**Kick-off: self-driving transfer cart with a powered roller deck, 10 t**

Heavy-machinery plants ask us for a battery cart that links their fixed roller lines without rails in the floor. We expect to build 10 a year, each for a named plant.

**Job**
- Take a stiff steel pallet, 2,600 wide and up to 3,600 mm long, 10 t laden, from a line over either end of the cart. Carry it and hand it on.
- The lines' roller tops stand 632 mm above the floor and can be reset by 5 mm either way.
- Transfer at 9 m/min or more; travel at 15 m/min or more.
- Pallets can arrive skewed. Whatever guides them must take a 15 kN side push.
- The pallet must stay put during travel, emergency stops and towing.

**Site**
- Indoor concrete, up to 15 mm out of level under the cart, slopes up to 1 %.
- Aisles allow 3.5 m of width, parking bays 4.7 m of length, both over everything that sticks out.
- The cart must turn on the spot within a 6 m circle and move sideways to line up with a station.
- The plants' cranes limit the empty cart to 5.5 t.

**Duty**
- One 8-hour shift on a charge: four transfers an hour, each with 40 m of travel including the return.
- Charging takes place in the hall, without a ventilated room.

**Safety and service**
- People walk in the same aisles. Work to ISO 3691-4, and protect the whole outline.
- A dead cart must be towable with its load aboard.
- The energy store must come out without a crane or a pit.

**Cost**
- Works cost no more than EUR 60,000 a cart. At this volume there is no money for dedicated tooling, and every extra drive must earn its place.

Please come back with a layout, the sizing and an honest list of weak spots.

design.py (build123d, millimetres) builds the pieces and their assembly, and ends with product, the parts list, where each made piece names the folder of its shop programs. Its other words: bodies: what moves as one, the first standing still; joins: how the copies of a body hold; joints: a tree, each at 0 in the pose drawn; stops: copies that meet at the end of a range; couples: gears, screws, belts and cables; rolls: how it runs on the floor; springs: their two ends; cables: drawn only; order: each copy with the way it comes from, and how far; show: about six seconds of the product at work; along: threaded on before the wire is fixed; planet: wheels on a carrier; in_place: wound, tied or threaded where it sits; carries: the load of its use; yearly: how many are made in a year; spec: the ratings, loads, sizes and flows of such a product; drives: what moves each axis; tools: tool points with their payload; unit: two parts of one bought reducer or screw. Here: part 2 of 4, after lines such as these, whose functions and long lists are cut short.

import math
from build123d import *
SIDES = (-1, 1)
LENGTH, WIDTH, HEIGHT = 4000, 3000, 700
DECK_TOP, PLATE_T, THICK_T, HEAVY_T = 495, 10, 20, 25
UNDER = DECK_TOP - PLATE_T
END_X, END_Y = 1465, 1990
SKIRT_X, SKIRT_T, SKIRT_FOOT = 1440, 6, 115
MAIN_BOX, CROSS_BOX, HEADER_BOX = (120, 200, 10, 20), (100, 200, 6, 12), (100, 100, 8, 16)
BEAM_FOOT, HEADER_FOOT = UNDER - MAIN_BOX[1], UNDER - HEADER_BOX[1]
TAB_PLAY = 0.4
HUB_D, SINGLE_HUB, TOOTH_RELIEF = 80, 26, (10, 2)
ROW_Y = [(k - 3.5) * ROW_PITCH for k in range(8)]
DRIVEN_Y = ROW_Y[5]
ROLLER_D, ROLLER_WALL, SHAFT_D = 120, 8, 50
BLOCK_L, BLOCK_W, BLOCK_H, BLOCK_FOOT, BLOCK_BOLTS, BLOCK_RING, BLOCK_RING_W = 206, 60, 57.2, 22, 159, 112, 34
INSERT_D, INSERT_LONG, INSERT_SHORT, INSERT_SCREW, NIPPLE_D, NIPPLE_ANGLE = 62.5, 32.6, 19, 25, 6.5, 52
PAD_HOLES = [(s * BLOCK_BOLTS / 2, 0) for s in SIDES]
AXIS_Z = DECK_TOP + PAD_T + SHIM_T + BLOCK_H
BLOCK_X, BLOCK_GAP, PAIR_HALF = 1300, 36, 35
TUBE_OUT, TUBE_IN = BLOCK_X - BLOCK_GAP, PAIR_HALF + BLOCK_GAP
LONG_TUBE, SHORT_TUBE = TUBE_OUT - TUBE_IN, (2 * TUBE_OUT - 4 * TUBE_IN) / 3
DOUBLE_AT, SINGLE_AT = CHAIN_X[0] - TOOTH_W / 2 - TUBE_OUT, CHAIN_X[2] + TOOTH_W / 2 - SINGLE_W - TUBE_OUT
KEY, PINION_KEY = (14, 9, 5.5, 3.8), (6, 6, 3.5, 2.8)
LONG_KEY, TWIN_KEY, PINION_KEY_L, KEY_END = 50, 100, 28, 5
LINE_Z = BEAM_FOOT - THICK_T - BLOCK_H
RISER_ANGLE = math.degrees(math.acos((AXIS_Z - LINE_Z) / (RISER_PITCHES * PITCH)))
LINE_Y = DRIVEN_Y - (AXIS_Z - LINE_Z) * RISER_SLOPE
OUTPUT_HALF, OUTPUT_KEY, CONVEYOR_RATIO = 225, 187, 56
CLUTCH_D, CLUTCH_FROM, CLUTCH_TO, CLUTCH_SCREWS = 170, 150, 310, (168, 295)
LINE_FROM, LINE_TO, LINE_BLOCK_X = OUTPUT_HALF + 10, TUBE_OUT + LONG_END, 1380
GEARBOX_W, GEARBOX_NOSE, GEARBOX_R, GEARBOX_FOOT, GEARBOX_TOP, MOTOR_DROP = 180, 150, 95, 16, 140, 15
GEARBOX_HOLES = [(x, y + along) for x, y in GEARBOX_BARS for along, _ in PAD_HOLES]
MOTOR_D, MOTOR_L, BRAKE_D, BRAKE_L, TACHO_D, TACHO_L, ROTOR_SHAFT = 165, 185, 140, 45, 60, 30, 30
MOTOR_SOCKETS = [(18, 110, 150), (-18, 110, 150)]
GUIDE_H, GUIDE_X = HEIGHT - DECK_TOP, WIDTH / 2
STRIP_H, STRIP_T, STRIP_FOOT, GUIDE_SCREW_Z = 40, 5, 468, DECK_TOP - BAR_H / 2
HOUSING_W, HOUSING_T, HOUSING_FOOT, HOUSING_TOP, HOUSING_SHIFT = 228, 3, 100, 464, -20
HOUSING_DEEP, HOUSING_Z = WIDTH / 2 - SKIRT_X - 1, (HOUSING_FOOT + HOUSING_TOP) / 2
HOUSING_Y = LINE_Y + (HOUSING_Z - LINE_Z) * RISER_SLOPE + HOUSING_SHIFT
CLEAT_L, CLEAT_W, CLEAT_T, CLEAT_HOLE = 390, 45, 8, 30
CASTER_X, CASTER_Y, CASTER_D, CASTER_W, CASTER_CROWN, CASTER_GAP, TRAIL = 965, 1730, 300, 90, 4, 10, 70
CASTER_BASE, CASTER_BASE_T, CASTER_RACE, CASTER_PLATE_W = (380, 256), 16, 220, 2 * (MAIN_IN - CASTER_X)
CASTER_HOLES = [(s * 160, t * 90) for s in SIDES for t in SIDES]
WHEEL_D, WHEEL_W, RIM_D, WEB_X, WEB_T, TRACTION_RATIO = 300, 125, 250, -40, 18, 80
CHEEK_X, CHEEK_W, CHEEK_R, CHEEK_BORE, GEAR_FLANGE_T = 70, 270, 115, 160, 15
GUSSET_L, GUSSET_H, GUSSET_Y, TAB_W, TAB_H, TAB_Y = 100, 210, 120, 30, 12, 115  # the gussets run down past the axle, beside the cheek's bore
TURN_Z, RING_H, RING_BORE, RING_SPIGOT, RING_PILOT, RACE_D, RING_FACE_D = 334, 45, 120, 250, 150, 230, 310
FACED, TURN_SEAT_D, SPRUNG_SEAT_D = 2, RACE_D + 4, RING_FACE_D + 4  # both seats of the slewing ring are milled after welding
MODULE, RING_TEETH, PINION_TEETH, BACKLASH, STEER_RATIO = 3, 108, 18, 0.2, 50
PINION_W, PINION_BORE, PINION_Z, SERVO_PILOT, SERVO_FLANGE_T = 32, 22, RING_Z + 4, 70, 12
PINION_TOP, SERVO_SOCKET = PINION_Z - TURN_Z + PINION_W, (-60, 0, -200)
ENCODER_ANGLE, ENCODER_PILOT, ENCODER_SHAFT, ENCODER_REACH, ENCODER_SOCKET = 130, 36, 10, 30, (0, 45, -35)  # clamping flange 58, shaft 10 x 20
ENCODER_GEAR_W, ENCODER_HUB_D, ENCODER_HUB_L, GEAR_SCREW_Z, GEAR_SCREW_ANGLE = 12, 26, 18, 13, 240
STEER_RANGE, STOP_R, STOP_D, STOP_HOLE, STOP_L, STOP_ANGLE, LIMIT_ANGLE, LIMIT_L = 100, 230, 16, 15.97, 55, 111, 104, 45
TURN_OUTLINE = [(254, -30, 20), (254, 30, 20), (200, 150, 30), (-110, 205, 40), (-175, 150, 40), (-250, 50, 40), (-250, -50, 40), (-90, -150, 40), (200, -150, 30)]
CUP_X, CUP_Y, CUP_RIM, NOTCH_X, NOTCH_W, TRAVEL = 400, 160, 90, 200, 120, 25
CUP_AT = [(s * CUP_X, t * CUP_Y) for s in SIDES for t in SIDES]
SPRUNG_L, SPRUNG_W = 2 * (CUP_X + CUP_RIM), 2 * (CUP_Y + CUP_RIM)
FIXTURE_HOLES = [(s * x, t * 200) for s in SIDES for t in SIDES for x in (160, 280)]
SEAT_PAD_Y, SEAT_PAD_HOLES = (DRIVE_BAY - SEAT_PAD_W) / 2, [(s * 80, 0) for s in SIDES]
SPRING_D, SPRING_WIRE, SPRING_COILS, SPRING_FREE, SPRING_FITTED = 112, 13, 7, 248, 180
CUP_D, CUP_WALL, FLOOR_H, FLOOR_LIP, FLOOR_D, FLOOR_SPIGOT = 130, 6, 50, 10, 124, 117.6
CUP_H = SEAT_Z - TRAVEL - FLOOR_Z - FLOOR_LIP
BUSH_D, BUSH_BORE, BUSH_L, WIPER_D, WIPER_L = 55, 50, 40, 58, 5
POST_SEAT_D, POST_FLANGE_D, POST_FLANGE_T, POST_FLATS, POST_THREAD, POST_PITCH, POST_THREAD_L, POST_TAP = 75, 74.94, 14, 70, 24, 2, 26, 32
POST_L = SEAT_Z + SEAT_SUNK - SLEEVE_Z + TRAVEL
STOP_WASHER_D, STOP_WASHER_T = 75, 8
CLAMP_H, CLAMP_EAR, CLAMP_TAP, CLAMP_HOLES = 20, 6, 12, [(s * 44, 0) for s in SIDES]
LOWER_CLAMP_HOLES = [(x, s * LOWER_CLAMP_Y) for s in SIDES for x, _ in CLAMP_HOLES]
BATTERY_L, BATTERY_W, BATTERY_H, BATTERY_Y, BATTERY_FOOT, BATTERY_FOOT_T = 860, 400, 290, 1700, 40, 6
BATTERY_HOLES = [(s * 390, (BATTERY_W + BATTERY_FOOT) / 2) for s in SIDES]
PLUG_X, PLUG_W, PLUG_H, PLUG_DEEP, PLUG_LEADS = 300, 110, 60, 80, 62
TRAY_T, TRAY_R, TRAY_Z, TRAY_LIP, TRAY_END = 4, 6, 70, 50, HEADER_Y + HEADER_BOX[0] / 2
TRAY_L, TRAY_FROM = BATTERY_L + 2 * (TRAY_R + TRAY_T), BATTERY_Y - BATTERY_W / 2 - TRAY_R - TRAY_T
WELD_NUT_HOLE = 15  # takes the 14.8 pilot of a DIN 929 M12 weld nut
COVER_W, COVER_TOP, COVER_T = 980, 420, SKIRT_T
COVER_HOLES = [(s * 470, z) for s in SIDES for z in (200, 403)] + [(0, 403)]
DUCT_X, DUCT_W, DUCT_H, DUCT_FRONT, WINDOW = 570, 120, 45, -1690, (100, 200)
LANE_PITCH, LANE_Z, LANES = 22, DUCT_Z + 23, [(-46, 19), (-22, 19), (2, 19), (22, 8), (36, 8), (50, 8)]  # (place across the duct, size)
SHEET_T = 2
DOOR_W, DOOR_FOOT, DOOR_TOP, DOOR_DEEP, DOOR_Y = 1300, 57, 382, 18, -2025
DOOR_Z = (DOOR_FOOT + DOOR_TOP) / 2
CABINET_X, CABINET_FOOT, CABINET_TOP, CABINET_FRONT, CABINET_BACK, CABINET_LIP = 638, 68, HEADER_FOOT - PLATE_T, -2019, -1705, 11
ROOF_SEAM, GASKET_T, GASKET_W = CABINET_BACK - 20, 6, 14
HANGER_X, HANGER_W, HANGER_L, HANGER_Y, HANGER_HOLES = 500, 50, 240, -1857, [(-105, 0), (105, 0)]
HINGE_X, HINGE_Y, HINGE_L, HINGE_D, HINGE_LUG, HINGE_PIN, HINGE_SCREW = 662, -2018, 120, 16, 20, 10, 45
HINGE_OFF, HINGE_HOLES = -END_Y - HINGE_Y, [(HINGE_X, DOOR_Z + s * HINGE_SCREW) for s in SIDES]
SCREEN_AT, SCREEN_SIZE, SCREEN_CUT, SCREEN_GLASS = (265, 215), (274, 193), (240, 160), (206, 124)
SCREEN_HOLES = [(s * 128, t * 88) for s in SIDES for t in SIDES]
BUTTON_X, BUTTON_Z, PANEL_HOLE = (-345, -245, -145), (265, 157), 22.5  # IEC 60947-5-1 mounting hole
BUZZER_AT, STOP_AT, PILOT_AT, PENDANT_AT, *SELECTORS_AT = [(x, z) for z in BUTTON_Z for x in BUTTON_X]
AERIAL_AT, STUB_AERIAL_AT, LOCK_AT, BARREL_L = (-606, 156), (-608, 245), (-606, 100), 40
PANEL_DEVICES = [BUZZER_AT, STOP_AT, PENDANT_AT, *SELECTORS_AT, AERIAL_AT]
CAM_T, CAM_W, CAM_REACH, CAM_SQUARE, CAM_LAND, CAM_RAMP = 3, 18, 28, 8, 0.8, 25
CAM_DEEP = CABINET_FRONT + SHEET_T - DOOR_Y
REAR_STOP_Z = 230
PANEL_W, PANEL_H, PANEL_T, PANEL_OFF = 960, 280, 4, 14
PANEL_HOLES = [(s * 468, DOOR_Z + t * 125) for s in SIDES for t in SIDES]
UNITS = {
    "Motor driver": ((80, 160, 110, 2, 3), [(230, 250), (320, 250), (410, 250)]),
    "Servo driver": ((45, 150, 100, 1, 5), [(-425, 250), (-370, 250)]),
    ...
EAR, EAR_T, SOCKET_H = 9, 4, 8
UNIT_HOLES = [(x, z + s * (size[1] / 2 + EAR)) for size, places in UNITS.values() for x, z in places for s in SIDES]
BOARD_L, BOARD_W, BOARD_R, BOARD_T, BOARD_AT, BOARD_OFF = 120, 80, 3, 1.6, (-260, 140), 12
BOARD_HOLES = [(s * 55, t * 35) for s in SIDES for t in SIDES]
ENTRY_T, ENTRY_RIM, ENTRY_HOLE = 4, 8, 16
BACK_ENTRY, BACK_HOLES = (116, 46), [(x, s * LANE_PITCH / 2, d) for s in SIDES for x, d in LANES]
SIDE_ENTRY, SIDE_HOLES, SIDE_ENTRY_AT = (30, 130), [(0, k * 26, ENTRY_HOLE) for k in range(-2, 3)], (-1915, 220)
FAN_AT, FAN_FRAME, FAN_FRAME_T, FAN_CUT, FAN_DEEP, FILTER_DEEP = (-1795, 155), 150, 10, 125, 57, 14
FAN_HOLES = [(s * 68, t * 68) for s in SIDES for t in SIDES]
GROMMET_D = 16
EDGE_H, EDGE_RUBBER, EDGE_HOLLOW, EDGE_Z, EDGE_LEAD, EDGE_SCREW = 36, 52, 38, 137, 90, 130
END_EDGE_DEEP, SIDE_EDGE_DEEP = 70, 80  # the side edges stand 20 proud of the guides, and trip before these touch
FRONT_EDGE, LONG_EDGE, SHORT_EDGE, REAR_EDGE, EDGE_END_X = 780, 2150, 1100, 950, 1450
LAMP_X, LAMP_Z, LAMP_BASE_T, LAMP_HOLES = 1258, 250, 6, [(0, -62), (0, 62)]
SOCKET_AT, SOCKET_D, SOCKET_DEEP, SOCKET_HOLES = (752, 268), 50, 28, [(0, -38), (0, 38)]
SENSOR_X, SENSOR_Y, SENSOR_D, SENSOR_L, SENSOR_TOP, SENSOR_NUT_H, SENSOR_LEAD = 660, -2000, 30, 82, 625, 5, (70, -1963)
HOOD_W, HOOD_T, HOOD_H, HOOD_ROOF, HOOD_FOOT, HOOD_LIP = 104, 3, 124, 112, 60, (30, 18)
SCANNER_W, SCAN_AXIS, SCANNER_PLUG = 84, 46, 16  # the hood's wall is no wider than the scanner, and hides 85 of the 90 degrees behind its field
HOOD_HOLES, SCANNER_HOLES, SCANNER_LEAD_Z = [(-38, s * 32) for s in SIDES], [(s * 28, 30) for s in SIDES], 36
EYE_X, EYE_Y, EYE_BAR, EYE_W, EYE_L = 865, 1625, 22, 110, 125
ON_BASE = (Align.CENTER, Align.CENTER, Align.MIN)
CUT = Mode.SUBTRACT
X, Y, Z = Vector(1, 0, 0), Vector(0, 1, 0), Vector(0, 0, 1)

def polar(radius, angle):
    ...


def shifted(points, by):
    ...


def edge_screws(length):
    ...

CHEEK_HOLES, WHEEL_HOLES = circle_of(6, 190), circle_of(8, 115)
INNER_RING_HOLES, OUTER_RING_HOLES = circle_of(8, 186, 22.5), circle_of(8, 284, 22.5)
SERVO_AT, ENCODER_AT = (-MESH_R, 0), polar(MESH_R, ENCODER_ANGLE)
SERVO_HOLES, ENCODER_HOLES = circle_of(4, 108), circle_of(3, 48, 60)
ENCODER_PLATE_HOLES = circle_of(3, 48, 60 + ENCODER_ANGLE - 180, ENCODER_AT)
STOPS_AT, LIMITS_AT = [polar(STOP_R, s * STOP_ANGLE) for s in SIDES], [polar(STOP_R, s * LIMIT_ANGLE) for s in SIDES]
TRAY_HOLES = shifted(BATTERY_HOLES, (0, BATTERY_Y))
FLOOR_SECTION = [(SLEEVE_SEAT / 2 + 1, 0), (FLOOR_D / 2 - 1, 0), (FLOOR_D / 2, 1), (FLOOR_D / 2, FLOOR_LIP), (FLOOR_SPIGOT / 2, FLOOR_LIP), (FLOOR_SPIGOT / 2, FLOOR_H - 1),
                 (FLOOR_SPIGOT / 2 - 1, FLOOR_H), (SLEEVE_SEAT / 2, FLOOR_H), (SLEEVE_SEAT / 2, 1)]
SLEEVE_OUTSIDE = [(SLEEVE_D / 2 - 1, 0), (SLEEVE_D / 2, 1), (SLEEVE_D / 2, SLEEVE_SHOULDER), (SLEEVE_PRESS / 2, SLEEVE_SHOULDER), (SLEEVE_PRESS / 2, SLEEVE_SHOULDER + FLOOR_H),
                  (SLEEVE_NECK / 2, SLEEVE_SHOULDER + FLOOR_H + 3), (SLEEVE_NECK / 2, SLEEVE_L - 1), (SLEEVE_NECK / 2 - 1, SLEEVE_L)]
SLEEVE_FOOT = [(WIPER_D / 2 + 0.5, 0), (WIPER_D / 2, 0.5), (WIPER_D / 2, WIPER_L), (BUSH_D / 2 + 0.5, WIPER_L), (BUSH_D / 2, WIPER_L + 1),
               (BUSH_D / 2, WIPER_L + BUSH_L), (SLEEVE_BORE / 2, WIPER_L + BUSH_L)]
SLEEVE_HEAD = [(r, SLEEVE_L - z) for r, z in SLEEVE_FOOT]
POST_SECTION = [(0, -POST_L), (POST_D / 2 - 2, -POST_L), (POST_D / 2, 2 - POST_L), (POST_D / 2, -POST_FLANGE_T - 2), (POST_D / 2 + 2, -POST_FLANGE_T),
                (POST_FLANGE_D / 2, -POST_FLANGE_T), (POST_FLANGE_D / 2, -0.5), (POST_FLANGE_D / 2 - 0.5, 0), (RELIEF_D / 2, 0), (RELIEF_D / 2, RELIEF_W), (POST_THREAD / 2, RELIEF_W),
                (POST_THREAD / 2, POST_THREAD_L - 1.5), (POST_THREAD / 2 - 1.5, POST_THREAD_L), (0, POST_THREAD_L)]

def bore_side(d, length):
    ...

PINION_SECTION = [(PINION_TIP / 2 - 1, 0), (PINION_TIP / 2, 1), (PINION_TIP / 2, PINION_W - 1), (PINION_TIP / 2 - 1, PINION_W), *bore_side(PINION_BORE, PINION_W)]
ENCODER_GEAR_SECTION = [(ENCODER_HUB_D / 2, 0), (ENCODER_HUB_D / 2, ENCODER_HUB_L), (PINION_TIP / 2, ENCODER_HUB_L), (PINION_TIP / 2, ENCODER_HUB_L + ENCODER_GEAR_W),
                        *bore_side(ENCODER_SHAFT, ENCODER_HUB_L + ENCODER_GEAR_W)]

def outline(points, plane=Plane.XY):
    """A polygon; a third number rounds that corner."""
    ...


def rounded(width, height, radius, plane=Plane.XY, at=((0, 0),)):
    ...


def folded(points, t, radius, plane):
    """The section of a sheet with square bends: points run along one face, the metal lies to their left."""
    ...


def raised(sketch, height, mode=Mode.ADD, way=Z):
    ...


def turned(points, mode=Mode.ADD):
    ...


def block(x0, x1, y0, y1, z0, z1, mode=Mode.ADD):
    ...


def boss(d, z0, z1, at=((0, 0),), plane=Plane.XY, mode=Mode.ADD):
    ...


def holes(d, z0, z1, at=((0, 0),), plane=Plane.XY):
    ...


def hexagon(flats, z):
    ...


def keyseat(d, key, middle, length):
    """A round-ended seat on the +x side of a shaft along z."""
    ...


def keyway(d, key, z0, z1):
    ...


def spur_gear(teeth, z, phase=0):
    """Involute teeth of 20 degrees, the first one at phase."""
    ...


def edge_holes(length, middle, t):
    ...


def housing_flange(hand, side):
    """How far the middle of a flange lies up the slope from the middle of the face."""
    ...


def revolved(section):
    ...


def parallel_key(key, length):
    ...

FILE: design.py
def make_pillow_block():
    """UCP210, with the insert's outer ring. The shaft runs along z, +x is up."""
    foot = BLOCK_FOOT - BLOCK_H
    with BuildPart() as housing:
        raised(rounded(BLOCK_L, BLOCK_W, 8, Plane.YZ.offset(-BLOCK_H)), BLOCK_FOOT, way=X)
        extrude(outline([(foot, -59), (0, -BLOCK_RING / 2 + 2), (0, BLOCK_RING / 2 - 2), (foot, 59)]), BLOCK_RING_W / 2 - 3, both=True)
        turned([(0, -BLOCK_RING_W / 2), (BLOCK_RING / 2, -BLOCK_RING_W / 2, 4), (BLOCK_RING / 2, BLOCK_RING_W / 2, 4), (0, BLOCK_RING_W / 2)])
        race, seal, ball = INSERT_D / 2 + 0.05, 43, 37.05
        room = [(0, BLOCK_RING_W / 2), (seal, BLOCK_RING_W / 2), (seal, 12), (race, 12), (race, 6.05), (ball, 6.05)]
        turned(room + [(r, -z) for r, z in room[::-1]], CUT)
        with BuildSketch(Plane.YZ.offset(-BLOCK_H)):
            with Locations(*PAD_HOLES):
                SlotOverall(21, 17)
        extrude(amount=BLOCK_FOOT, mode=CUT)
        for d, z0, z1 in ((9, -2, 5), (NIPPLE_D, 5, 12)):
            boss(d, BLOCK_RING / 2 + z0, BLOCK_RING / 2 + z1, plane=Plane((0, 0, 0), z_dir=polar(1, NIPPLE_ANGLE)))
    return housing.part


def make_bearing_insert():
    """The inner ring of the UC210 insert with its row of balls; its locking collar is toward -z."""
    with BuildPart() as ring:
        out = INSERT_D / 2
        turned([(out, -INSERT_LONG), (out, -6), (37, -6), (37, 6), (out, 6), (out, INSERT_SHORT), *[(r, z - INSERT_LONG) for r, z in bore_side(SHAFT_D, INSERT_LONG + INSERT_SHORT)]])
        holes(10, 0, INSERT_D, [(0, -INSERT_SCREW)], Plane.YZ)
    return ring.part


def make_grease_cap():
    return revolved([(0, 8), (NIPPLE_D / 2 - 0.02, 8), (NIPPLE_D / 2 - 0.02, 0), (5.5, 0), (5.5, 11, 3), (0, 11)])


def make_conveyor_gearbox():
    half = GEARBOX_W / 2
    with BuildPart() as case:
        extrude(outline([(-GEARBOX_NOSE, -GEARBOX_R - 5), (GEARBOX_R, -GEARBOX_R - 5, 70), (GEARBOX_R, GEARBOX_TOP), (-GEARBOX_NOSE, GEARBOX_TOP)], Plane.YZ), half - 6, both=True)
        block(-150, 150, -GEARBOX_NOSE, GEARBOX_R, GEARBOX_TOP - GEARBOX_FOOT, GEARBOX_TOP)
        boss(140, -half, half, plane=Plane.YZ)
        holes(152, -20.2, 20.2, plane=Plane.YZ)
        holes(HUB_D + 0.1, -half, half, plane=Plane.YZ)
        holes(ROTOR_SHAFT + 2, 0, GEARBOX_NOSE, [(0, -MOTOR_DROP)], Plane.XZ)
        holes(17.5, 0, GEARBOX_TOP, GEARBOX_HOLES)
    return case.part


def make_output_shaft():
    with BuildPart() as shaft:
        boss(SHAFT_D, -OUTPUT_HALF, OUTPUT_HALF)
        boss(HUB_D, -GEARBOX_W / 2 - 5, GEARBOX_W / 2 + 5)
        boss(150, -20, 20)
        for s in SIDES:
            keyseat(SHAFT_D, KEY, s * OUTPUT_KEY, LONG_KEY)
    return shaft.part


def make_slip_clutch():
    """A friction torque limiter and a gear coupling in one; a jam on one side puts no more than 7.9 kN on that side's chain."""
    steps = [(HUB_D, 0, CLUTCH_TO - CLUTCH_FROM), (120, 35, 50), (CLUTCH_D, 50, 90), (130, 90, 128)]
    with BuildPart() as clutch:
        for d, z0, z1 in steps:
            boss(d, CLUTCH_FROM + z0, CLUTCH_FROM + z1)
        turned([(0, CLUTCH_FROM), (0, CLUTCH_TO), *shifted(bore_side(SHAFT_D, CLUTCH_TO - CLUTCH_FROM), (0, CLUTCH_FROM))], CUT)
        keyway(SHAFT_D, KEY, CLUTCH_FROM, CLUTCH_TO)
        holes(10, -HUB_D, 0, [(0, z) for z in CLUTCH_SCREWS], Plane.YZ)
    return clutch.part


def make_motor_stator():
    with BuildPart() as stator:
        boss(MOTOR_D - 16, 0, MOTOR_L)
        boss(MOTOR_D, 0, 18)
        boss(MOTOR_D, MOTOR_L - 18, MOTOR_L)
        with PolarLocations(MOTOR_D / 2 - 6, 20):
            Box(11, 4, MOTOR_L, align=ON_BASE)
        block(-36, 36, 60, 135, 40, 130)
        boss(26, 130, MOTOR_SOCKETS[0][2], [socket[:2] for socket in MOTOR_SOCKETS])
        holes(100, 20, MOTOR_L - 20)
        holes(ROTOR_SHAFT + 0.1, 0, MOTOR_L)
    return stator.part


def motor_rotor(nose):
    with BuildPart() as rotor:
        boss(ROTOR_SHAFT, -nose, MOTOR_L + BRAKE_L + TACHO_L - 8)
        boss(98, 20.2, MOTOR_L - 20.2)
        boss(110, MOTOR_L + 6, MOTOR_L + 14)
    return rotor.part


def make_conveyor_rotor():
    return motor_rotor(GEARBOX_NOSE - 75.2)


def make_traction_rotor():
    return motor_rotor(60)


def make_motor_brake():  # spring-applied, with its hand release
    with BuildPart() as brake:
        boss(BRAKE_D, 0, BRAKE_L)
        block(-6, 6, -BRAKE_D / 2 - 45, -BRAKE_D / 2 + 2, 22, 30)
        holes(112, 5.7, 14.3)
        holes(ROTOR_SHAFT + 1, 0, BRAKE_L)
    return brake.part


def make_motor_encoder():
    with BuildPart() as encoder:
        turned([(0, 0), (TACHO_D / 2, 0), (TACHO_D / 2, TACHO_L, 4), (0, TACHO_L)])
        holes(ROTOR_SHAFT + 0.2, 0, TACHO_L - 6)
    return encoder.part


# Drive units

def make_sprung_plate():
    """At full travel the notches clear the cables, their clamps and the seat's inner bolts; the round corners clear the outer ones."""
    with BuildPart() as plate:
        raised(rounded(SPRUNG_L, SPRUNG_W, CUP_RIM), HEAVY_T)
        raised(rounded(40, 80, 18, at=[(s * (CUP_X + SEAT_PAD_HOLES[0][0]), t * SPRUNG_W / 2) for s in SIDES for t in SIDES]), HEAVY_T, CUT)
        raised(rounded(SPRUNG_L - 2 * NOTCH_X, NOTCH_W, 30, at=[(s * SPRUNG_L / 2, 0) for s in SIDES]), HEAVY_T, CUT)
        holes(SPRUNG_SEAT_D, 0, FACED)
        for d, at in ((RING_SPIGOT, [(0, 0)]), (CUP_D + TAB_PLAY, CUP_AT), (13.5, OUTER_RING_HOLES), (STOP_HOLE, STOPS_AT), (12, LIMITS_AT), (6.6, FIXTURE_HOLES)):
            holes(d, 0, HEAVY_T, at)
    return plate.part


def make_spring_cup():
    with BuildPart() as cup:
        boss(CUP_D, 0, CUP_H)
        holes(CUP_D - 2 * CUP_WALL, 0, CUP_H)
    return cup.part


def make_cup_floor():
    return revolved(FLOOR_SECTION)


def make_guide_sleeve():
    return revolved(SLEEVE_OUTSIDE + SLEEVE_HEAD + SLEEVE_FOOT[::-1])


def make_guide_bush():
    return revolved([(BUSH_D / 2 - 0.3, 0), (BUSH_D / 2 + 0.03, 1.2), (BUSH_D / 2 + 0.03, BUSH_L - 1.2), (BUSH_D / 2 - 0.3, BUSH_L), *bore_side(BUSH_BORE, BUSH_L)])


def make_wiper():  # its lip, which closes on the post, is left out
    return washer(BUSH_BORE, WIPER_D + 0.1, WIPER_L)


def make_guide_post():
    """z = 0 is the floor of the recess in the spring seat."""
    with BuildPart() as post:
        turned(POST_SECTION)
        for s in SIDES:
            block(-POST_FLANGE_D, POST_FLANGE_D, s * POST_FLATS / 2, s * POST_FLANGE_D, -POST_FLANGE_T, 0, CUT)
        holes(16, -POST_L, POST_TAP - POST_L)
        holes(14, -POST_L, POST_TAP + 4 - POST_L)
    return post.part


def make_stop_washer():
    with BuildPart() as disc:
        boss(STOP_WASHER_D, 0, STOP_WASHER_T)
        holes(17.5, 0, STOP_WASHER_T)
    return disc.part


def make_cable_clamp():  # the foam pad that grips the cables is left out
    with BuildPart() as clamp:
        raised(rounded(104, 20, 4), CLAMP_EAR)
        raised(rounded(76, 20, 0), CLAMP_H + 4)
        block(-34, 34, -10, 10, 0, CLAMP_H, CUT)
        holes(6.6, 0, CLAMP_EAR, CLAMP_HOLES)
    return clamp.part


def make_spring():
    with BuildPart() as spring:
        boss(SPRING_D, 0, SPRING_FITTED)
        holes(SPRING_D - 2 * SPRING_WIRE, 0, SPRING_FITTED)
    return spring.part


def make_gear_ring():
    """The toothed outer ring of the slewing bearing; z = 0 is the turning plate."""
    with BuildPart() as ring:
        raised(spur_gear(RING_TEETH, 6, 180 / RING_TEETH), RING_H - 11)
        boss(RING_FACE_D, RING_H - 5, RING_H)
        boss(RING_SPIGOT - 0.08, RING_H, RING_H + 4)
        holes(RACE_D + 0.1, 0, RING_H + 4)
        holes(RACE_D + 14.1, 15.95, 30.05)
        holes(12, 6, RING_H, OUTER_RING_HOLES)
    return ring.part


def make_inner_ring():
    with BuildPart() as ring:
        boss(RACE_D, 0, RING_H - 5)
        boss(RACE_D + 14, 16, 30)
        boss(RING_PILOT - 0.08, -4, 0)
        holes(RING_BORE, -4, RING_H)
        holes(13.5, 0, RING_H, INNER_RING_HOLES)
        holes(20, RING_H - 18, RING_H, INNER_RING_HOLES)
    return ring.part


def make_turning_plate():
    with BuildPart() as plate:
        raised(outline(TURN_OUTLINE), THICK_T)
        raised(rounded(THICK_T + TAB_PLAY, TAB_W + TAB_PLAY, 0, at=[(CHEEK_X + THICK_T / 2, s * TAB_Y) for s in SIDES]), THICK_T, CUT)
        holes(TURN_SEAT_D, THICK_T - FACED, THICK_T)
        for d, at in ((RING_PILOT, [(0, 0)]), (12, INNER_RING_HOLES), (SERVO_PILOT, [SERVO_AT]), (8, shifted(SERVO_HOLES, SERVO_AT)),
                      (ENCODER_PILOT, [ENCODER_AT]), (4.5, ENCODER_PLATE_HOLES), (STOP_HOLE, [(STOP_R, 0)]), (6, LOWER_CLAMP_HOLES)):
            holes(d, 0, THICK_T, at)
    return plate.part


def make_cheek():
    """The origin is on the wheel's axis, +x is down. Its two tabs set the wheel's toe in the turning plate."""
    top, half = WHEEL_D / 2 - TURN_Z, CHEEK_W / 2
    with BuildPart() as cheek:
        raised(outline([(top, -half), (40, -half, 60), (CHEEK_R, -60, 60), (CHEEK_R, 60, 60), (40, half, 60), (top, half)]), THICK_T)
        raised(rounded(TAB_H, TAB_W, 0, at=[(top - TAB_H / 2, s * TAB_Y) for s in SIDES]), THICK_T)
        holes(CHEEK_BORE, 0, THICK_T)
        holes(12, 0, THICK_T, CHEEK_HOLES)
    return cheek.part


def make_gusset():
    with BuildPart() as gusset:
        raised(outline([(12, 0), (GUSSET_L, 0), (GUSSET_L, -15), (15, -GUSSET_H), (0, -GUSSET_H), (0, -12)]), PLATE_T)
    return gusset.part


FLANGE_Z = WEB_X - CHEEK_X - THICK_T


def make_wheel_gearbox():
    """z = 0 is the cheek's outer face."""
    with BuildPart() as case:
        boss(215, 0, GEAR_FLANGE_T)
        boss(CHEEK_BORE - 0.08, -THICK_T, 0)
        boss(CHEEK_BORE - 4, FLANGE_Z + 21, -THICK_T)
        holes(110.1, FLANGE_Z, -60)
        holes(136, -60.1, -10)
        holes(ROTOR_SHAFT + 2, -10, GEAR_FLANGE_T)
        holes(13.5, 0, GEAR_FLANGE_T, CHEEK_HOLES)
    return case.part


def make_wheel_flange():
    with BuildPart() as carrier:
        boss(79.92, FLANGE_Z - 8, FLANGE_Z)
        boss(150, FLANGE_Z, FLANGE_Z + 20)
        boss(110, FLANGE_Z + 20, -60)
        boss(134, -60, -10.2)
        holes(ROTOR_SHAFT + 2, -47, -10)
        holes(12, FLANGE_Z, FLANGE_Z + 20, WHEEL_HOLES)
    return carrier.part


def make_wheel_hub():
    half, rim = WHEEL_W / 2, RIM_D / 2
    with BuildPart() as hub:
        turned([(40, WEB_X - WEB_T), (rim - 20, WEB_X - WEB_T), (rim - 15, -half), (rim, -half), (rim, half), (rim - 13, half), (rim - 17, WEB_X, 15), (41, WEB_X), (40, WEB_X - 1)])
        holes(13.5, -half, 0, WHEEL_HOLES)
    return hub.part


def make_drive_tyre():
    half = WHEEL_W / 2
    return revolved([(RIM_D / 2, -half), (WHEEL_D / 2, 3 - half, 6), (WHEEL_D / 2, half - 3, 6), (RIM_D / 2, half)])


def make_steering_gearbox():
    """z = 0 is the underside of the turning plate."""
    with BuildPart() as case:
        boss(SERVO_PILOT - 0.06, 0, 12)
        boss(124, -SERVO_FLANGE_T, 0)
        boss(88, -120, -SERVO_FLANGE_T)
        holes(35.1, -40, 12)
        holes(72, -105, -39.9)
        holes(16, -120, -105)
        holes(9, -SERVO_FLANGE_T, 0, SERVO_HOLES)
    return case.part


def make_steering_shaft():
    seat = PINION_Z - TURN_Z
    with BuildPart() as shaft:
        boss(70, -104.8, -40)
        boss(35, -40, seat)
        boss(PINION_BORE - 0.02, seat, seat + PINION_W - 0.5)
        holes(6, seat + PINION_W - 16, seat + PINION_W)
        holes(16, -105, -80)
        keyseat(PINION_BORE, PINION_KEY, seat + PINION_W / 2, PINION_KEY_L)
    return shaft.part


def make_steering_stator():
    with BuildPart() as stator:
        raised(rounded(80, 80, 10, Plane.XY.offset(-280)), 160)
        boss(24, SERVO_SOCKET[0], -35, [SERVO_SOCKET[1:]], Plane.YZ)
        holes(46, -225, -132)
        holes(14.1, -262, -120)
    return stator.part


def make_steering_rotor():
    with BuildPart() as rotor:
        boss(14, -260, -82)
        boss(45, -224.8, -132.2)
    return rotor.part


def make_pinion():
    with BuildPart() as pinion:
        turned(PINION_SECTION)
        raised(spur_gear(PINION_TEETH, 0), PINION_W, Mode.INTERSECT)
        keyway(PINION_BORE, PINION_KEY, 0, PINION_W)
    return pinion.part


def make_pinion_key():
    return parallel_key(PINION_KEY, PINION_KEY_L)


def make_steering_encoder():
    with BuildPart() as encoder:
        boss(ENCODER_PILOT - 0.06, 0, 10)
        boss(58, -60, 0)
        boss(14, -ENCODER_SOCKET[1], -25, [ENCODER_SOCKET[::2]], Plane.XZ)
        holes(ENCODER_SHAFT + 0.05, -30, 10)
        holes(40, -36, -29.9)
        holes(4, -8, 0, ENCODER_HOLES)
    return encoder.part


def make_encoder_shaft():
    with BuildPart() as shaft:
        boss(ENCODER_SHAFT - 0.02, -30, ENCODER_REACH)
        boss(38, -35.9, -30)
    return shaft.part


def make_encoder_gear():
    """Its hub reaches down into the turning plate's bore, over 18 mm of the encoder's shaft."""
    with BuildPart() as gear:
        turned(ENCODER_GEAR_SECTION)
        raised(spur_gear(PINION_TEETH, 0), ENCODER_HUB_L + ENCODER_GEAR_W, Mode.INTERSECT)
        holes(4, 0, ENCODER_HUB_D, plane=Plane((0, 0, GEAR_SCREW_Z), z_dir=polar(1, GEAR_SCREW_ANGLE)))
    return gear.part


def make_limit_switch():
    return revolved([(0, 0), (6, 0), (6, LIMIT_L - 4), (4, LIMIT_L), (0, LIMIT_L)])


def make_stop_pin():
    return revolved([(0, 0), (STOP_D / 2 - 1, 0), (STOP_D / 2 + 0.01, 2), (STOP_D / 2 + 0.01, STOP_L - 2), (STOP_D / 2 - 1, STOP_L), (0, STOP_L)])


# Casters, with the origin on the floor under the swivel

def make_caster_base():
    under = HEADER_FOOT - CASTER_BASE_T
    with BuildPart() as base:
        raised(rounded(*CASTER_BASE, 20, Plane.XY.offset(under)), CASTER_BASE_T)
        boss(CASTER_RACE + 30, 342, under)
        holes(CASTER_RACE - 19.9, 342, 352)
        holes(CASTER_RACE + 0.1, 351.95, 366.05)
        holes(17.5, under, HEADER_FOOT, CASTER_HOLES)
    return base.part


def make_caster_fork():
    inside, axle = CASTER_W + CASTER_GAP / 2 + 3, [(TRAIL, CASTER_D / 2)]
    leg = [(-105, 318), (TRAIL - 40, 105, 45), (TRAIL + 50, 105, 45), (105, 318)]
    with BuildPart() as fork:
        boss(CASTER_RACE, 352, 366)
        boss(CASTER_RACE - 20, 338, 352)
        block(-inside - 18, inside + 18, leg[0][0], leg[-1][0], 318, 338)
        for s in SIDES:
            raised(outline(leg, Plane.YZ.offset(s * inside)), 18, way=X * s)
        boss(40, -inside, inside, axle, Plane.YZ)
        for d, x0, x1 in ((55, -CASTER_GAP / 2 + 0.1, CASTER_GAP / 2 - 0.1), (55, inside - 2.9, inside), (55, -inside, 2.9 - inside),
                          (58, inside + 18, inside + 34), (58, -inside - 34, -inside - 18)):
            boss(d, x0, x1, axle, Plane.YZ)
    return fork.part


def make_caster_wheel():
    half, rim = CASTER_W / 2, CASTER_D / 2 - 25
    face = [(20.05, half), (55, half), (60, 10), (rim - 16, 10), (rim - 12, half), (rim, half)]
    return revolved(face + [(r, -z) for r, z in face[::-1]])


def make_caster_tyre():
    half, rim, shoulder = CASTER_W / 2, CASTER_D / 2 - 25, CASTER_D / 2 - CASTER_CROWN
    with BuildPart() as tyre:
        with BuildSketch(Plane.XZ) as section:
            with BuildLine():
                Polyline((shoulder, 3 - half), (rim, -half), (rim, half), (shoulder, half - 3))
                ThreePointArc((shoulder, half - 3), (CASTER_D / 2, 0), (shoulder, 3 - half))
            make_face()
            fillet(section.vertices().group_by(Axis.X)[-1], 6)
        revolve(axis=Axis.Z)
    return tyre.part


# Battery

def make_battery_tray():
    """It hangs from the deck and the header beam; the lip stops the pack."""
    x, zone = TRAY_L / 2, TRAY_R + TRAY_T + 2
    sides = folded([(-x, UNDER), (-x, TRAY_Z), (x, TRAY_Z), (x, UNDER)], TRAY_T, TRAY_R, Plane.XZ.offset(-TRAY_END))
    lip = folded([(TRAY_FROM, TRAY_Z + TRAY_LIP), (TRAY_FROM, TRAY_Z), (TRAY_END, TRAY_Z)], TRAY_T, TRAY_R, Plane.YZ)
    with BuildPart() as tray:
        raised(sides, TRAY_END - TRAY_FROM - zone, way=-Y)
        extrude(lip, x - zone, both=True)
        block(-x, x, TRAY_END - HEADER_BOX[0], TRAY_END, HEADER_FOOT, UNDER, CUT)
        holes(WELD_NUT_HOLE, TRAY_Z, TRAY_Z + TRAY_T, TRAY_HOLES)
    return tray.part


def make_battery():
    """A closed steel case. Its foot, its two handles and its plug face the cover."""
    back, plug_z = BATTERY_W / 2, LANE_Z - TRAY_Z - TRAY_T
    with BuildPart() as battery:
        raised(rounded(BATTERY_L, BATTERY_W, 6), BATTERY_H)
        block(10 - BATTERY_L / 2, BATTERY_L / 2 - 10, back, back + BATTERY_FOOT, 0, BATTERY_FOOT_T)
        holes(13.5, 0, BATTERY_FOOT_T, BATTERY_HOLES)
        grips, level = [(s * 160, back) for s in SIDES], Plane.XY.offset(100)
        raised(rounded(150, 90, 14, level, grips), 12)
        raised(rounded(126, 33, 4, level, shifted(grips, (0, 16.5))), 12, CUT)
        raised(rounded(PLUG_W, PLUG_H, 8, Plane.XZ.offset(-back), [(PLUG_X, plug_z)]), PLUG_DEEP, way=Y)
    return battery.part

def make_battery_cover():
    """Seen from outside; y is the height above the floor."""
    with BuildPart() as cover:
        raised(rounded(COVER_W, COVER_TOP - TRAY_Z, 8, at=[(0, (COVER_TOP + TRAY_Z) / 2)]), COVER_T)
        holes(9, 0, COVER_T, COVER_HOLES)
        holes(PANEL_HOLE, 0, COVER_T, [(0, REAR_STOP_Z)])
        edge_holes(COVER_W, 0, COVER_T)
    return cover.part


# Cabinet

CABINET_SCREWS = [(s * HANGER_X, HANGER_Y + y) for s in SIDES for y, _ in HANGER_HOLES]
BACK_ENTRY_AT = [(s * DUCT_X, LANE_Z) for s in SIDES]
STANDOFF_D = {6: 8.7, 3: 4.2}


def make_cabinet_shell():
    section = [(CABINET_FRONT, CABINET_FOOT + CABINET_LIP), (CABINET_FRONT, CABINET_FOOT), (CABINET_BACK, CABINET_FOOT), (CABINET_BACK, CABINET_TOP), (ROOF_SEAM, CABINET_TOP)]
    back = Plane.XZ.offset(-CABINET_BACK)
    with BuildPart() as shell:
        extrude(folded(section, SHEET_T, SHEET_T, Plane.YZ), CABINET_X - SHEET_T, both=True)
        holes(STANDOFF_D[6], 0, SHEET_T, PANEL_HOLES, back)
        raised(rounded(*BACK_ENTRY, 6, back, BACK_ENTRY_AT), SHEET_T, CUT, -Y)
    return shell.part


def make_cabinet_roof():
    section = [(ROOF_SEAM, CABINET_TOP), (CABINET_FRONT, CABINET_TOP), (CABINET_FRONT, CABINET_TOP - CABINET_LIP)]
    with BuildPart() as roof:
        extrude(folded(section, SHEET_T, SHEET_T, Plane.YZ), CABINET_X - SHEET_T, both=True)
        holes(9, CABINET_TOP - SHEET_T, CABINET_TOP, CABINET_SCREWS)
    return roof.part


def make_cabinet_side():
    depth, height = CABINET_BACK - CABINET_FRONT, CABINET_TOP - CABINET_FOOT
    with BuildPart() as side:
        raised(rounded(depth, height, 2 * SHEET_T, at=[(CABINET_FRONT + depth / 2, CABINET_FOOT + height / 2)]), SHEET_T)
        raised(rounded(*SIDE_ENTRY, 6, at=[SIDE_ENTRY_AT]), SHEET_T, CUT)
        raised(rounded(FAN_CUT, FAN_CUT, 3, at=[FAN_AT]), SHEET_T, CUT)
        holes(4.5, 0, SHEET_T, shifted(FAN_HOLES, FAN_AT))
    return side.part


def entry_plate(window, at):
    """Thinner cables are sleeved to the size of the holes."""
    with BuildPart() as plate:
        raised(rounded(window[0] + 2 * ENTRY_RIM, window[1] + 2 * ENTRY_RIM, 8), ENTRY_T)
        for x, y, d in at:
            holes(d, 0, ENTRY_T, [(x, y)])
    return plate.part


def make_back_entry():
    return entry_plate(BACK_ENTRY, BACK_HOLES)


def make_side_entry():
    return entry_plate(SIDE_ENTRY, SIDE_HOLES)


def make_door():
    """The outer face is z = 0, y is the height above the floor."""
    x, y, zone = DOOR_W / 2, (DOOR_TOP - DOOR_FOOT) / 2, 2 * SHEET_T + 0.5
    with BuildPart() as door:
        extrude(folded([(DOOR_TOP, -DOOR_DEEP), (DOOR_TOP, 0), (DOOR_FOOT, 0), (DOOR_FOOT, -DOOR_DEEP)], SHEET_T, SHEET_T, Plane.YZ), x - zone, both=True)
        extrude(folded([(x, -DOOR_DEEP), (x, 0), (-x, 0), (-x, -DOOR_DEEP)], SHEET_T, SHEET_T, Plane.XZ.offset(-DOOR_Z)), y - zone, both=True)
        raised(rounded(*SCREEN_CUT, 3, at=[SCREEN_AT]), SHEET_T, CUT, -Z)
        for d, at in ((PANEL_HOLE, PANEL_DEVICES), (10.2, [PILOT_AT, STUB_AERIAL_AT]), (16.3, [LOCK_AT]), (4.5, shifted(SCREEN_HOLES, SCREEN_AT))):
            holes(d, -SHEET_T, 0, at)
    return door.part


def make_door_gasket():
    width, height = 2 * CABINET_X + 6, CABINET_TOP - CABINET_FOOT
    with BuildPart() as gasket:
        raised(rounded(width, height, 4), GASKET_T)
        raised(rounded(width - 2 * GASKET_W, height - 2 * GASKET_W, 4), GASKET_T, CUT)
    return gasket.part


def make_hinge_leaf():
    """A block with two lugs and the pin, screwed to the front plate from behind."""
    half = HINGE_D / 2
    with BuildPart() as leaf:
        block(-half, half, half + 4, HINGE_OFF, 0, HINGE_L)
        for z in (0, HINGE_L - HINGE_LUG):
            boss(HINGE_D, z, z + HINGE_LUG)
            block(-half, half, 0, HINGE_OFF, z, z + HINGE_LUG)
        boss(HINGE_PIN, 0, HINGE_L)
        holes(8, -HINGE_OFF, 13 - HINGE_OFF, [(0, HINGE_L / 2 + s * HINGE_SCREW) for s in SIDES], Plane.XZ)
    return leaf.part


def make_hinge_knuckle():
    flange, start, end = DOOR_W / 2 - HINGE_X, HINGE_LUG + 0.1, HINGE_L - HINGE_LUG - 0.1
    with BuildPart() as knuckle:
        boss(HINGE_D, start, end)
        block(flange, 0, -3, 5, start, end)
        block(flange, flange + 3, -3, 9, 0, HINGE_L)
        holes(HINGE_PIN + 0.1, 0, HINGE_L)
    return knuckle.part


def make_lock_barrel():
    with BuildPart() as barrel:
        turned([(0, 0.5 - CAM_DEEP), (8, 0.5 - CAM_DEEP), (8, 0), (11, 0), (10, 3), (0, 3)])
        holes(12.1, -CAM_DEEP, 3)
        holes(14.1, 0.9, 3)
    return barrel.part


def make_lock_spindle():
    with BuildPart() as spindle:
        boss(14, 1, 3.5)
        boss(12, -CAM_DEEP, 1)
        raised(rounded(CAM_SQUARE - 0.2, CAM_SQUARE - 0.2, 1, Plane.XY.offset(-CAM_DEEP)), CAM_T - 0.3, way=-Z)
        block(-1, 1, -5, 5, 1.5, 3.5, CUT)
        holes(4, -CAM_DEEP - CAM_T, -1)
    return spindle.part


def make_lock_nut():
    with BuildPart() as nut:
        raised(hexagon(20, 0), 4)
        holes(16, 0, 4)
    return nut.part


def make_lock_cam():
    """Its ramps draw the door onto the gasket."""
    half, run = CAM_W / 2, (CAM_T - CAM_LAND) / math.tan(math.radians(CAM_RAMP))
    with BuildPart() as cam:
        raised(outline([(-half, half, 4), (-half, -CAM_REACH, 4), (half, -CAM_REACH, 4), (half, half, 4)]), CAM_T)
        for s in SIDES:
            extrude(outline([(s * half, CAM_LAND), (s * half, CAM_T), (s * (half - run), CAM_T)], Plane.XZ), CAM_REACH, both=True, mode=CUT)
        raised(rounded(CAM_SQUARE, CAM_SQUARE, 0.5), CAM_T, CUT)
    return cam.part


def make_mounting_plate():
    with BuildPart() as plate:
        raised(rounded(PANEL_W, PANEL_H, 5, at=[(0, DOOR_Z)]), PANEL_T)
        for d, at in ((6.6, PANEL_HOLES), (4, UNIT_HOLES), (STANDOFF_D[3], shifted(BOARD_HOLES, BOARD_AT))):
            holes(d, 0, PANEL_T, at)
    return plate.part


def unit_sockets(name):
    width, height, _, across, up = UNITS[name][0]
    return [(width * ((i + 0.5) / across - 0.5), height * (0.5 - (k + 0.5) / up)) for k in range(up) for i in range(across)]


def cabinet_unit(name, fins=0):
    """A housing with two screw ears and keyed sockets on its front."""
    width, height, depth, across, up = UNITS[name][0]
    with BuildPart() as unit:
        raised(rounded(width, height, 3), depth)
        raised(rounded(24, height + 4 * EAR - 4, 4), EAR_T)
        raised(rounded(min(0.7 * width / across, 30), min(0.6 * height / up, 20), 0, Plane.XY.offset(depth), unit_sockets(name)), SOCKET_H)
        for k in range(fins):
            for s in SIDES:
                block(s * width / 2, s * (width / 2 - 6), -height / 2, height / 2, 8 + 10 * k, 14 + 10 * k, CUT)
        holes(4.5, 0, EAR_T, [(0, s * (height / 2 + EAR)) for s in SIDES])
    return unit.part


def make_motor_driver():
    return cabinet_unit("Motor driver", 5)


def make_servo_driver():
    return cabinet_unit("Servo driver", 3)


def make_main_breaker():
    return cabinet_unit("Main breaker")


def make_contactor():
    return cabinet_unit("Contactor")


def make_precharge_unit():
    return cabinet_unit("Precharge unit", 3)


def make_release_relay():
    return cabinet_unit("Release relay")


def make_power_block():
    return cabinet_unit("Power block")


def make_converter():
    return cabinet_unit("Converter", 3)


def make_fuse_block():
    return cabinet_unit("Fuse block")


def make_safety_controller():
    return cabinet_unit("Safety controller")


def make_plc():
    return cabinet_unit("PLC")


def make_wireless_client():
    return cabinet_unit("Wireless client")


def make_navigation_computer():
    return cabinet_unit("Navigation computer", 4)


def make_interface_board():
    with BuildPart() as board:
        raised(rounded(BOARD_L, BOARD_W, BOARD_R), BOARD_T)
        holes(3.2, 0, BOARD_T, BOARD_HOLES)
    return board.part


# Bought fittings; z = 0 is the face that they are mounted on, +z points out

def louvred_filter(deep):  # the filter mat and the fan's wheel are left out
    with BuildPart() as housing:
        raised(rounded(FAN_FRAME, FAN_FRAME, 4), FAN_FRAME_T)
        raised(rounded(FAN_CUT - 1, FAN_CUT - 1, 4), deep, way=-Z)
        holes(FAN_CUT - 9, -deep, FAN_FRAME_T - 3)
        raised(rounded(FAN_CUT - 9, 10, 2, at=[(0, 15 * k) for k in range(-3, 4)]), FAN_FRAME_T, CUT)
        holes(4, 0, 8, FAN_HOLES)
    return housing.part


def make_filter_fan():
    return louvred_filter(FAN_DEEP)


def make_outlet_filter():
    return louvred_filter(FILTER_DEEP)


def make_touchscreen():
    with BuildPart() as screen:
        raised(rounded(*SCREEN_SIZE, 6), 9)
        chamfer(screen.edges().group_by(Axis.Z)[-1], 2)
        raised(rounded(SCREEN_CUT[0] - 2, SCREEN_CUT[1] - 2, 4), 32, way=-Z)
        raised(rounded(SCREEN_GLASS[0] + 36, SCREEN_GLASS[1] + 16, 3, Plane.XY.offset(7)), 2, CUT)
        raised(rounded(*SCREEN_GLASS, 0, Plane.XY.offset(5)), 2, CUT)
        holes(4, 0, 7, SCREEN_HOLES)
    return screen.part


def make_screen_glass():
    with BuildPart() as glass:
        raised(rounded(*SCREEN_GLASS, 0, Plane.XY.offset(5)), 2.5)
    return glass.part


def panel_device(head):
    """An M22 barrel behind the panel, and the half section of the head in front."""
    return revolved([(0, -BARREL_L), (9, -BARREL_L), (9, -20), (11, -20), (11, 0), *head])


def make_buzzer():
    return panel_device([(23, 0), (23, 10, 3), (14, 14), (14, 32, 3), (0, 32)])


def make_stop_body():
    return panel_device([(20, 0), (20, 5), (15, 14), (0, 14)])


def make_stop_mushroom():
    return revolved([(0, 14), (12, 14), (12, 20), (21, 23), (21, 35, 7), (0, 37)])


def make_pendant_socket():
    return panel_device([(21, 0), (21, 6), (15, 6), (15, 16), (19, 16), (19, 38, 3), (8, 38), (8, 48, 2), (0, 48)])


def make_selector_body():
    return panel_device([(18, 0), (18, 12, 3), (0, 12)])


def make_selector_knob():
    with BuildPart() as knob:
        boss(28, 12, 18)
        raised(rounded(10, 30, 4, Plane.XY.offset(18)), 16)
    return knob.part


def make_aerial():
    with BuildPart() as aerial:
        turned([(0, -BARREL_L), (9, -BARREL_L), (9, -20), (11, -20), (11, 0), (38, 0), (38, 10, 6), (16, 18), (16, 30), (9, 30), (9, 48), (12, 48), (12, 84), (0, 84)])
        revolve(outline([(0, -14), (11, -14, 5), (13, 170, 9), (0, 170)], Plane.XY.offset(76)), Axis((0, 0, 76), Y))
    return aerial.part


def make_stub_aerial():
    return revolved([(0, -16), (5, -16), (5, 0), (7.5, 0), (7.5, 8), (5.5, 12), (5.5, 62, 4), (0, 62)])


def make_pilot_lamp():
    return revolved([(0, -20), (5, -20), (5, 0), (9, 0), (9, 3), (6, 4), (6, 8, 3), (0, 8)])


def make_panel_nut():
    with BuildPart() as nut:
        raised(hexagon(28, 0), 7)
        holes(22, 0, 7)
    return nut.part


def make_lamp_base():
    with BuildPart() as base:
        raised(outline([(0, -78, 14), (37, -42, 20), (37, 42, 20), (0, 78, 14), (-37, 42, 20), (-37, -42, 20)]), LAMP_BASE_T)
        holes(4.5, 0, LAMP_BASE_T, LAMP_HOLES)
    return base.part


def make_lamp_lens():
    def facets(half, tip, shoulder, z):
        return outline([(-half / 3, -tip), (half / 3, -tip), (half, -shoulder), (half, shoulder), (half / 3, tip), (-half / 3, tip), (-half, shoulder), (-half, -shoulder)], Plane.XY.offset(z))

    with BuildPart() as lens:
        loft([facets(33, 55, 36, LAMP_BASE_T), facets(31, 53, 35, 36), facets(18, 36, 27, 56)], ruled=True)
        loft([facets(30, 52, 34, LAMP_BASE_T), facets(28, 50, 33, 35), facets(16, 34, 26, 53)], ruled=True, mode=CUT)
    return lens.part


def make_charging_socket():
    with BuildPart() as socket:
        raised(rounded(84, 108, 20), 12)
        raised(rounded(72, 88, 16, Plane.XY.offset(12), [(0, -4)]), 7)
        boss(10, -22, 22, [(43, 15)], Plane.YZ)
        boss(SOCKET_D, -SOCKET_DEEP, 0)
        holes(6, 0, 9, SOCKET_HOLES)
    return socket.part


def safety_edge(length, deep):
    """A hollow rubber contact profile with end caps, on its tapped carrier rail."""
    half, rail = EDGE_H / 2, deep - EDGE_RUBBER
    with BuildPart() as edge:
        extrude(rounded(EDGE_H - 4, rail, 0, Plane.YZ, [(0, rail / 2)]), length / 2, both=True)
        extrude(outline([(-half, rail), (half, rail), (half - 2, deep, 14), (2 - half, deep, 14)], Plane.YZ), length / 2, both=True)
        extrude(rounded(EDGE_H - 14, EDGE_HOLLOW, 10, Plane.YZ, [(0, deep - 6 - EDGE_HOLLOW / 2)]), length / 2 - 6, both=True, mode=CUT)
        holes(6, 0, 14, edge_screws(length))
    return edge.part


def make_front_edge():
    return safety_edge(FRONT_EDGE, END_EDGE_DEEP)


def make_long_edge():
    return safety_edge(LONG_EDGE, SIDE_EDGE_DEEP)


def make_short_edge():
    return safety_edge(SHORT_EDGE, SIDE_EDGE_DEEP)


def make_rear_edge():
    return safety_edge(REAR_EDGE, END_EDGE_DEEP)


def make_cover_edge():
    return safety_edge(COVER_W, END_EDGE_DEEP)


def make_grommet():  # its holding ribs and its membrane, which closes on the cable, are left out
    return revolved([(4.5, -SKIRT_T), (GROMMET_D / 2 - 0.5, -SKIRT_T), (GROMMET_D / 2 + 0.2, 1 - SKIRT_T), (GROMMET_D / 2 + 0.2, 0), (10, 0), (10, 2, 1), (4.5, 2, 1)])


def make_deck_sensor():
    return revolved([(0, -SENSOR_L), (6, -SENSOR_L), (12, 14 - SENSOR_L), (SENSOR_D / 2, 14 - SENSOR_L), (SENSOR_D / 2, 0, 1), (0, 0)])


def make_sensor_nut():
    with BuildPart() as nut:
        raised(hexagon(38, 0), SENSOR_NUT_H)
        holes(SENSOR_D, 0, SENSOR_NUT_H)
    return nut.part


def make_scanner_hood():
    """+x is the way the scanner looks; the origin is the foot of the wall that carries it. The roof's lips end 14 above the scan plane."""
    half, back, (deep, shallow) = HOOD_W / 2, 3 * HOOD_T, HOOD_LIP
    with BuildPart() as hood:
        raised(folded([(half, HOOD_H - deep), (half, HOOD_H), (-half, HOOD_H), (-half, HOOD_H - deep)], HOOD_T, HOOD_T, Plane.YZ.offset(back)), HOOD_ROOF - back, way=X)
        extrude(outline([(back, HOOD_H - deep), (HOOD_ROOF, HOOD_H - deep), (HOOD_ROOF, HOOD_H - shallow)], Plane.XZ), half, both=True, mode=CUT)
        extrude(folded([(-HOOD_FOOT, 0), (0, 0), (0, HOOD_H - HOOD_T), (back, HOOD_H - HOOD_T)], HOOD_T, HOOD_T, Plane.XZ), SCANNER_W / 2, both=True)
        holes(5.5, 0, HOOD_T, HOOD_HOLES)
        holes(6.6, -HOOD_T, 0, SCANNER_HOLES, Plane.YZ)
        holes(18, -HOOD_T, 0, [(0, SCANNER_LEAD_Z)], Plane.YZ)
    return hood.part


def make_scanner_base():
    """With the status panel sunk in its front, and the plug of its two leads behind."""
    with BuildPart() as base:
        raised(rounded(88, SCANNER_W, 8, Plane.XY.offset(8), [(44, 0)]), 44)
        raised(rounded(64, 32, 2, Plane.YZ.offset(88), [(0, 31)]), 1, CUT, -X)
        boss(16, -SCANNER_PLUG, 0, [(0, SCANNER_LEAD_Z)], Plane.YZ)
        holes(6, 0, 10, SCANNER_HOLES, Plane.YZ)
    return base.part


def make_scanner_head():
    with BuildPart() as head:
        with Locations((SCAN_AXIS, 0, 52)):
            Cone(41, 38, 58, align=ON_BASE)
        fillet(head.edges().sort_by(Axis.Z)[-1], 6)
        block(0, 30, -26, 26, 52, 106)
    return head.part


def make_eye_saddle():
    out = EYE_BAR / 2 + 8
    with BuildPart() as saddle:
        extrude(outline([(-out - 6, 0), (out + 6, 0), (out, EYE_BAR + 8, 16), (-out, EYE_BAR + 8, 16)], Plane.YZ), 32, both=True)
        holes(EYE_BAR + 0.6, -32, 32, [(0, EYE_BAR / 2)], Plane.YZ)
    return saddle.part


def make_lifting_eye():
    half = EYE_W / 2
    with BuildPart() as eye:
        with BuildLine() as path:
            FilletPolyline((-half, EYE_L - half), (-half, 0), (half, 0), (half, EYE_L - half), radius=20)
            ThreePointArc((half, EYE_L - half), (0, EYE_L), (-half, EYE_L - half))
        with BuildSketch(Plane.YZ):
            Circle(EYE_BAR / 2)
        sweep(path=path.wire())
    return eye.part


# Standard fasteners, all set with medium threadlocker; a screw's origin is the face that bears on the work

def cap_screw(d, length):
    head, key = {3: (5.5, 2.5), 4: (7, 3), 5: (8.5, 4), 6: (10, 5), 8: (13, 6), 10: (16, 8), 12: (18, 10)}[d]
    with BuildPart() as screw:
        turned([(0, -length), (0.42 * d, -length), (d / 2, 0.08 * d - length), (d / 2, 0), (head / 2, 0), (head / 2, 0.9 * d), (0.44 * head, d), (0, d)])
        raised(hexagon(key, 0.45 * d), d, CUT)
    return screw.part


def make_pinion_screw():
    with BuildPart() as screw:
        turned([(0, -12), (2.4, -12), (3, -11.4), (3, 0), (5.25, 0), (5.25, 0.5), (4.75, 1.3), (2.2, 3.3), (0, 3.3)])
        raised(hexagon(4, 1.2), 3, CUT)
    return screw.part


def make_guide_screw():
    with BuildPart() as screw:
        turned([(0, -16), (4.2, -16), (5, -15.2), (5, 0), (8, 0), (8, 5.4), (7.4, 6), (0, 6)])
        raised(hexagon(7, 1.5), 6, CUT)
    return screw.part


def hex_bolt(length, d=16):
    with BuildPart() as bolt:
        raised(hexagon(1.5 * d, 0), 0.625 * d)
        boss(d, -length, 0)
    return bolt.part


def flange_bolt(length, d=16):
    """Its serrated flange spans a slot or a wide hole, and locks the bolt."""
    flange, rim, neck, head = {12: (26, 1.8, 4, 11.5), 16: (35, 2.4, 5, 15)}[d]
    with BuildPart() as bolt:
        turned([(0, -length), (d / 2 - 1, -length), (d / 2, 1 - length), (d / 2, 0), (flange / 2, 0), (flange / 2, rim), (0.75 * d, neck), (0, neck)])
        raised(hexagon(1.5 * d, 1), head - 1)
    return bolt.part


def set_screw(d, length):
    with BuildPart() as screw:
        turned([(0, -length), (0.44 * d, -length), (d / 2, 0.06 * d - length), (d / 2, 0), (0, 0)])
        raised(hexagon(d / 2, -0.39 * length), length, CUT)
    return screw.part


def hex_nut(d, flats, height):
    with BuildPart() as nut:
        raised(hexagon(flats, 0), height)
        holes(d, 0, height)
    return nut.part


def washer(d, outer, t):
    return revolved([(d / 2, 0), (outer / 2, 0), (outer / 2, t), (d / 2, t)])


def standoff(d, length):
    return washer(d, STANDOFF_D[d], length)


def facing(origin, z, x=None):
    """The place whose z axis points along z."""
    return Plane(origin, x_dir=x, z_dir=z).location


def over(places, points, z=0, down=False):
    """Places at each of the points on each of the places, at height z; down turns them over."""
    return [place * Pos(x, y, z) * Rot(180 * down, 0, 0) for place in places for x, y in points]


# Places. "Upright" faces -y with its x along +x; "sideways" faces +x with its x along +y.

def upright(y, x=0, z=0):
    return facing((x, y, z), -Y, X)


def sideways(x, y=0, z=0):
    return facing((x, y, z), X, Y)


def lengthwise(x, y, z):
    return Location((x, y, z), 90)


def shaft_at(x, y, z, way):
    """Along the rollers, with the key on top."""
    return facing((x, y, z), X * way, Z)


FRONT, REAR = upright(-END_Y), facing((0, END_Y, 0), Y, -X)
FLANKS = [facing((s * SKIRT_X, 0, 0), X * s, Y * s) for s in SIDES]
CORNERS = [Rot(0, 0, 180), Rot(0, 0, 0)]

# Rollers 1 to 14 are the long halves, 15 and 16 the driven ends of row six, 17 the idler between them
HALVES = [(s, y) for y in ROW_Y if y != DRIVEN_Y for s in SIDES] + [(s, DRIVEN_Y) for s in SIDES]
OUTER_ENDS = [shaft_at(s * TUBE_OUT, y, AXIS_Z, s) for s, y in HALVES]
INNER_ENDS = [shaft_at(s * (TUBE_OUT - (SHORT_TUBE if y == DRIVEN_Y else LONG_TUBE)), y, AXIS_Z, -s) for s, y in HALVES]
INNER_ENDS += [shaft_at(s * SHORT_TUBE / 2, DRIVEN_Y, AXIS_Z, s) for s in SIDES]
ENDS = OUTER_ENDS + INNER_ENDS
LINES = [shaft_at(0, LINE_Y, LINE_Z, s) for s in SIDES]
BLOCKS = [end * Pos(0, 0, BLOCK_GAP) for end in ENDS] + [line * Pos(0, 0, LINE_BLOCK_X) * Rot(0, 0, 180) for line in LINES]
NIPPLES = [place * facing(polar(BLOCK_RING / 2 + 5, NIPPLE_ANGLE), polar(1, NIPPLE_ANGLE)) for place in BLOCKS]
BLOCK_SEATS = [place * facing((-BLOCK_H, 0, 0), X, Y) for place in BLOCKS]
BLOCK_BOLTS_AT = [(place.position.X, place.position.Y) for place in over(BLOCK_SEATS[:-2], PAD_HOLES)]
SINGLES = [end * Pos(0, 0, SINGLE_AT) for end in OUTER_ENDS[-2:]] + [line * Pos(0, 0, TUBE_OUT + SINGLE_AT) for line in LINES]
DOUBLES = [end * Pos(0, 0, DOUBLE_AT) for end in OUTER_ENDS]
LOOPS = [(s, k) for s in SIDES for k in range(len(ROW_Y) - 1)]
UPHILL = Vector(0, *polar(1, 90 - RISER_ANGLE))
HOUSINGS = [facing((s * WIDTH / 2, HOUSING_Y, HOUSING_Z), X * s, UPHILL) for s in SIDES]
CLEATS = [place * facing((housing_flange(hand, s), s * (HOUSING_W / 2 - HOUSING_T), SKIRT_X + CLEAT_W / 2 - WIDTH / 2), -Y * s, X * s) for hand, place in zip(SIDES, HOUSINGS) for s in SIDES]
STRIPS = [facing((s * GUIDE_X, 0, STRIP_FOOT + STRIP_H / 2), X * s, Y * s) for s in SIDES]
GEARBOX = Pos(0, LINE_Y, LINE_Z)
LINE_BLOCKS_AT = [(s * LINE_BLOCK_X, LINE_Y) for s in SIDES]
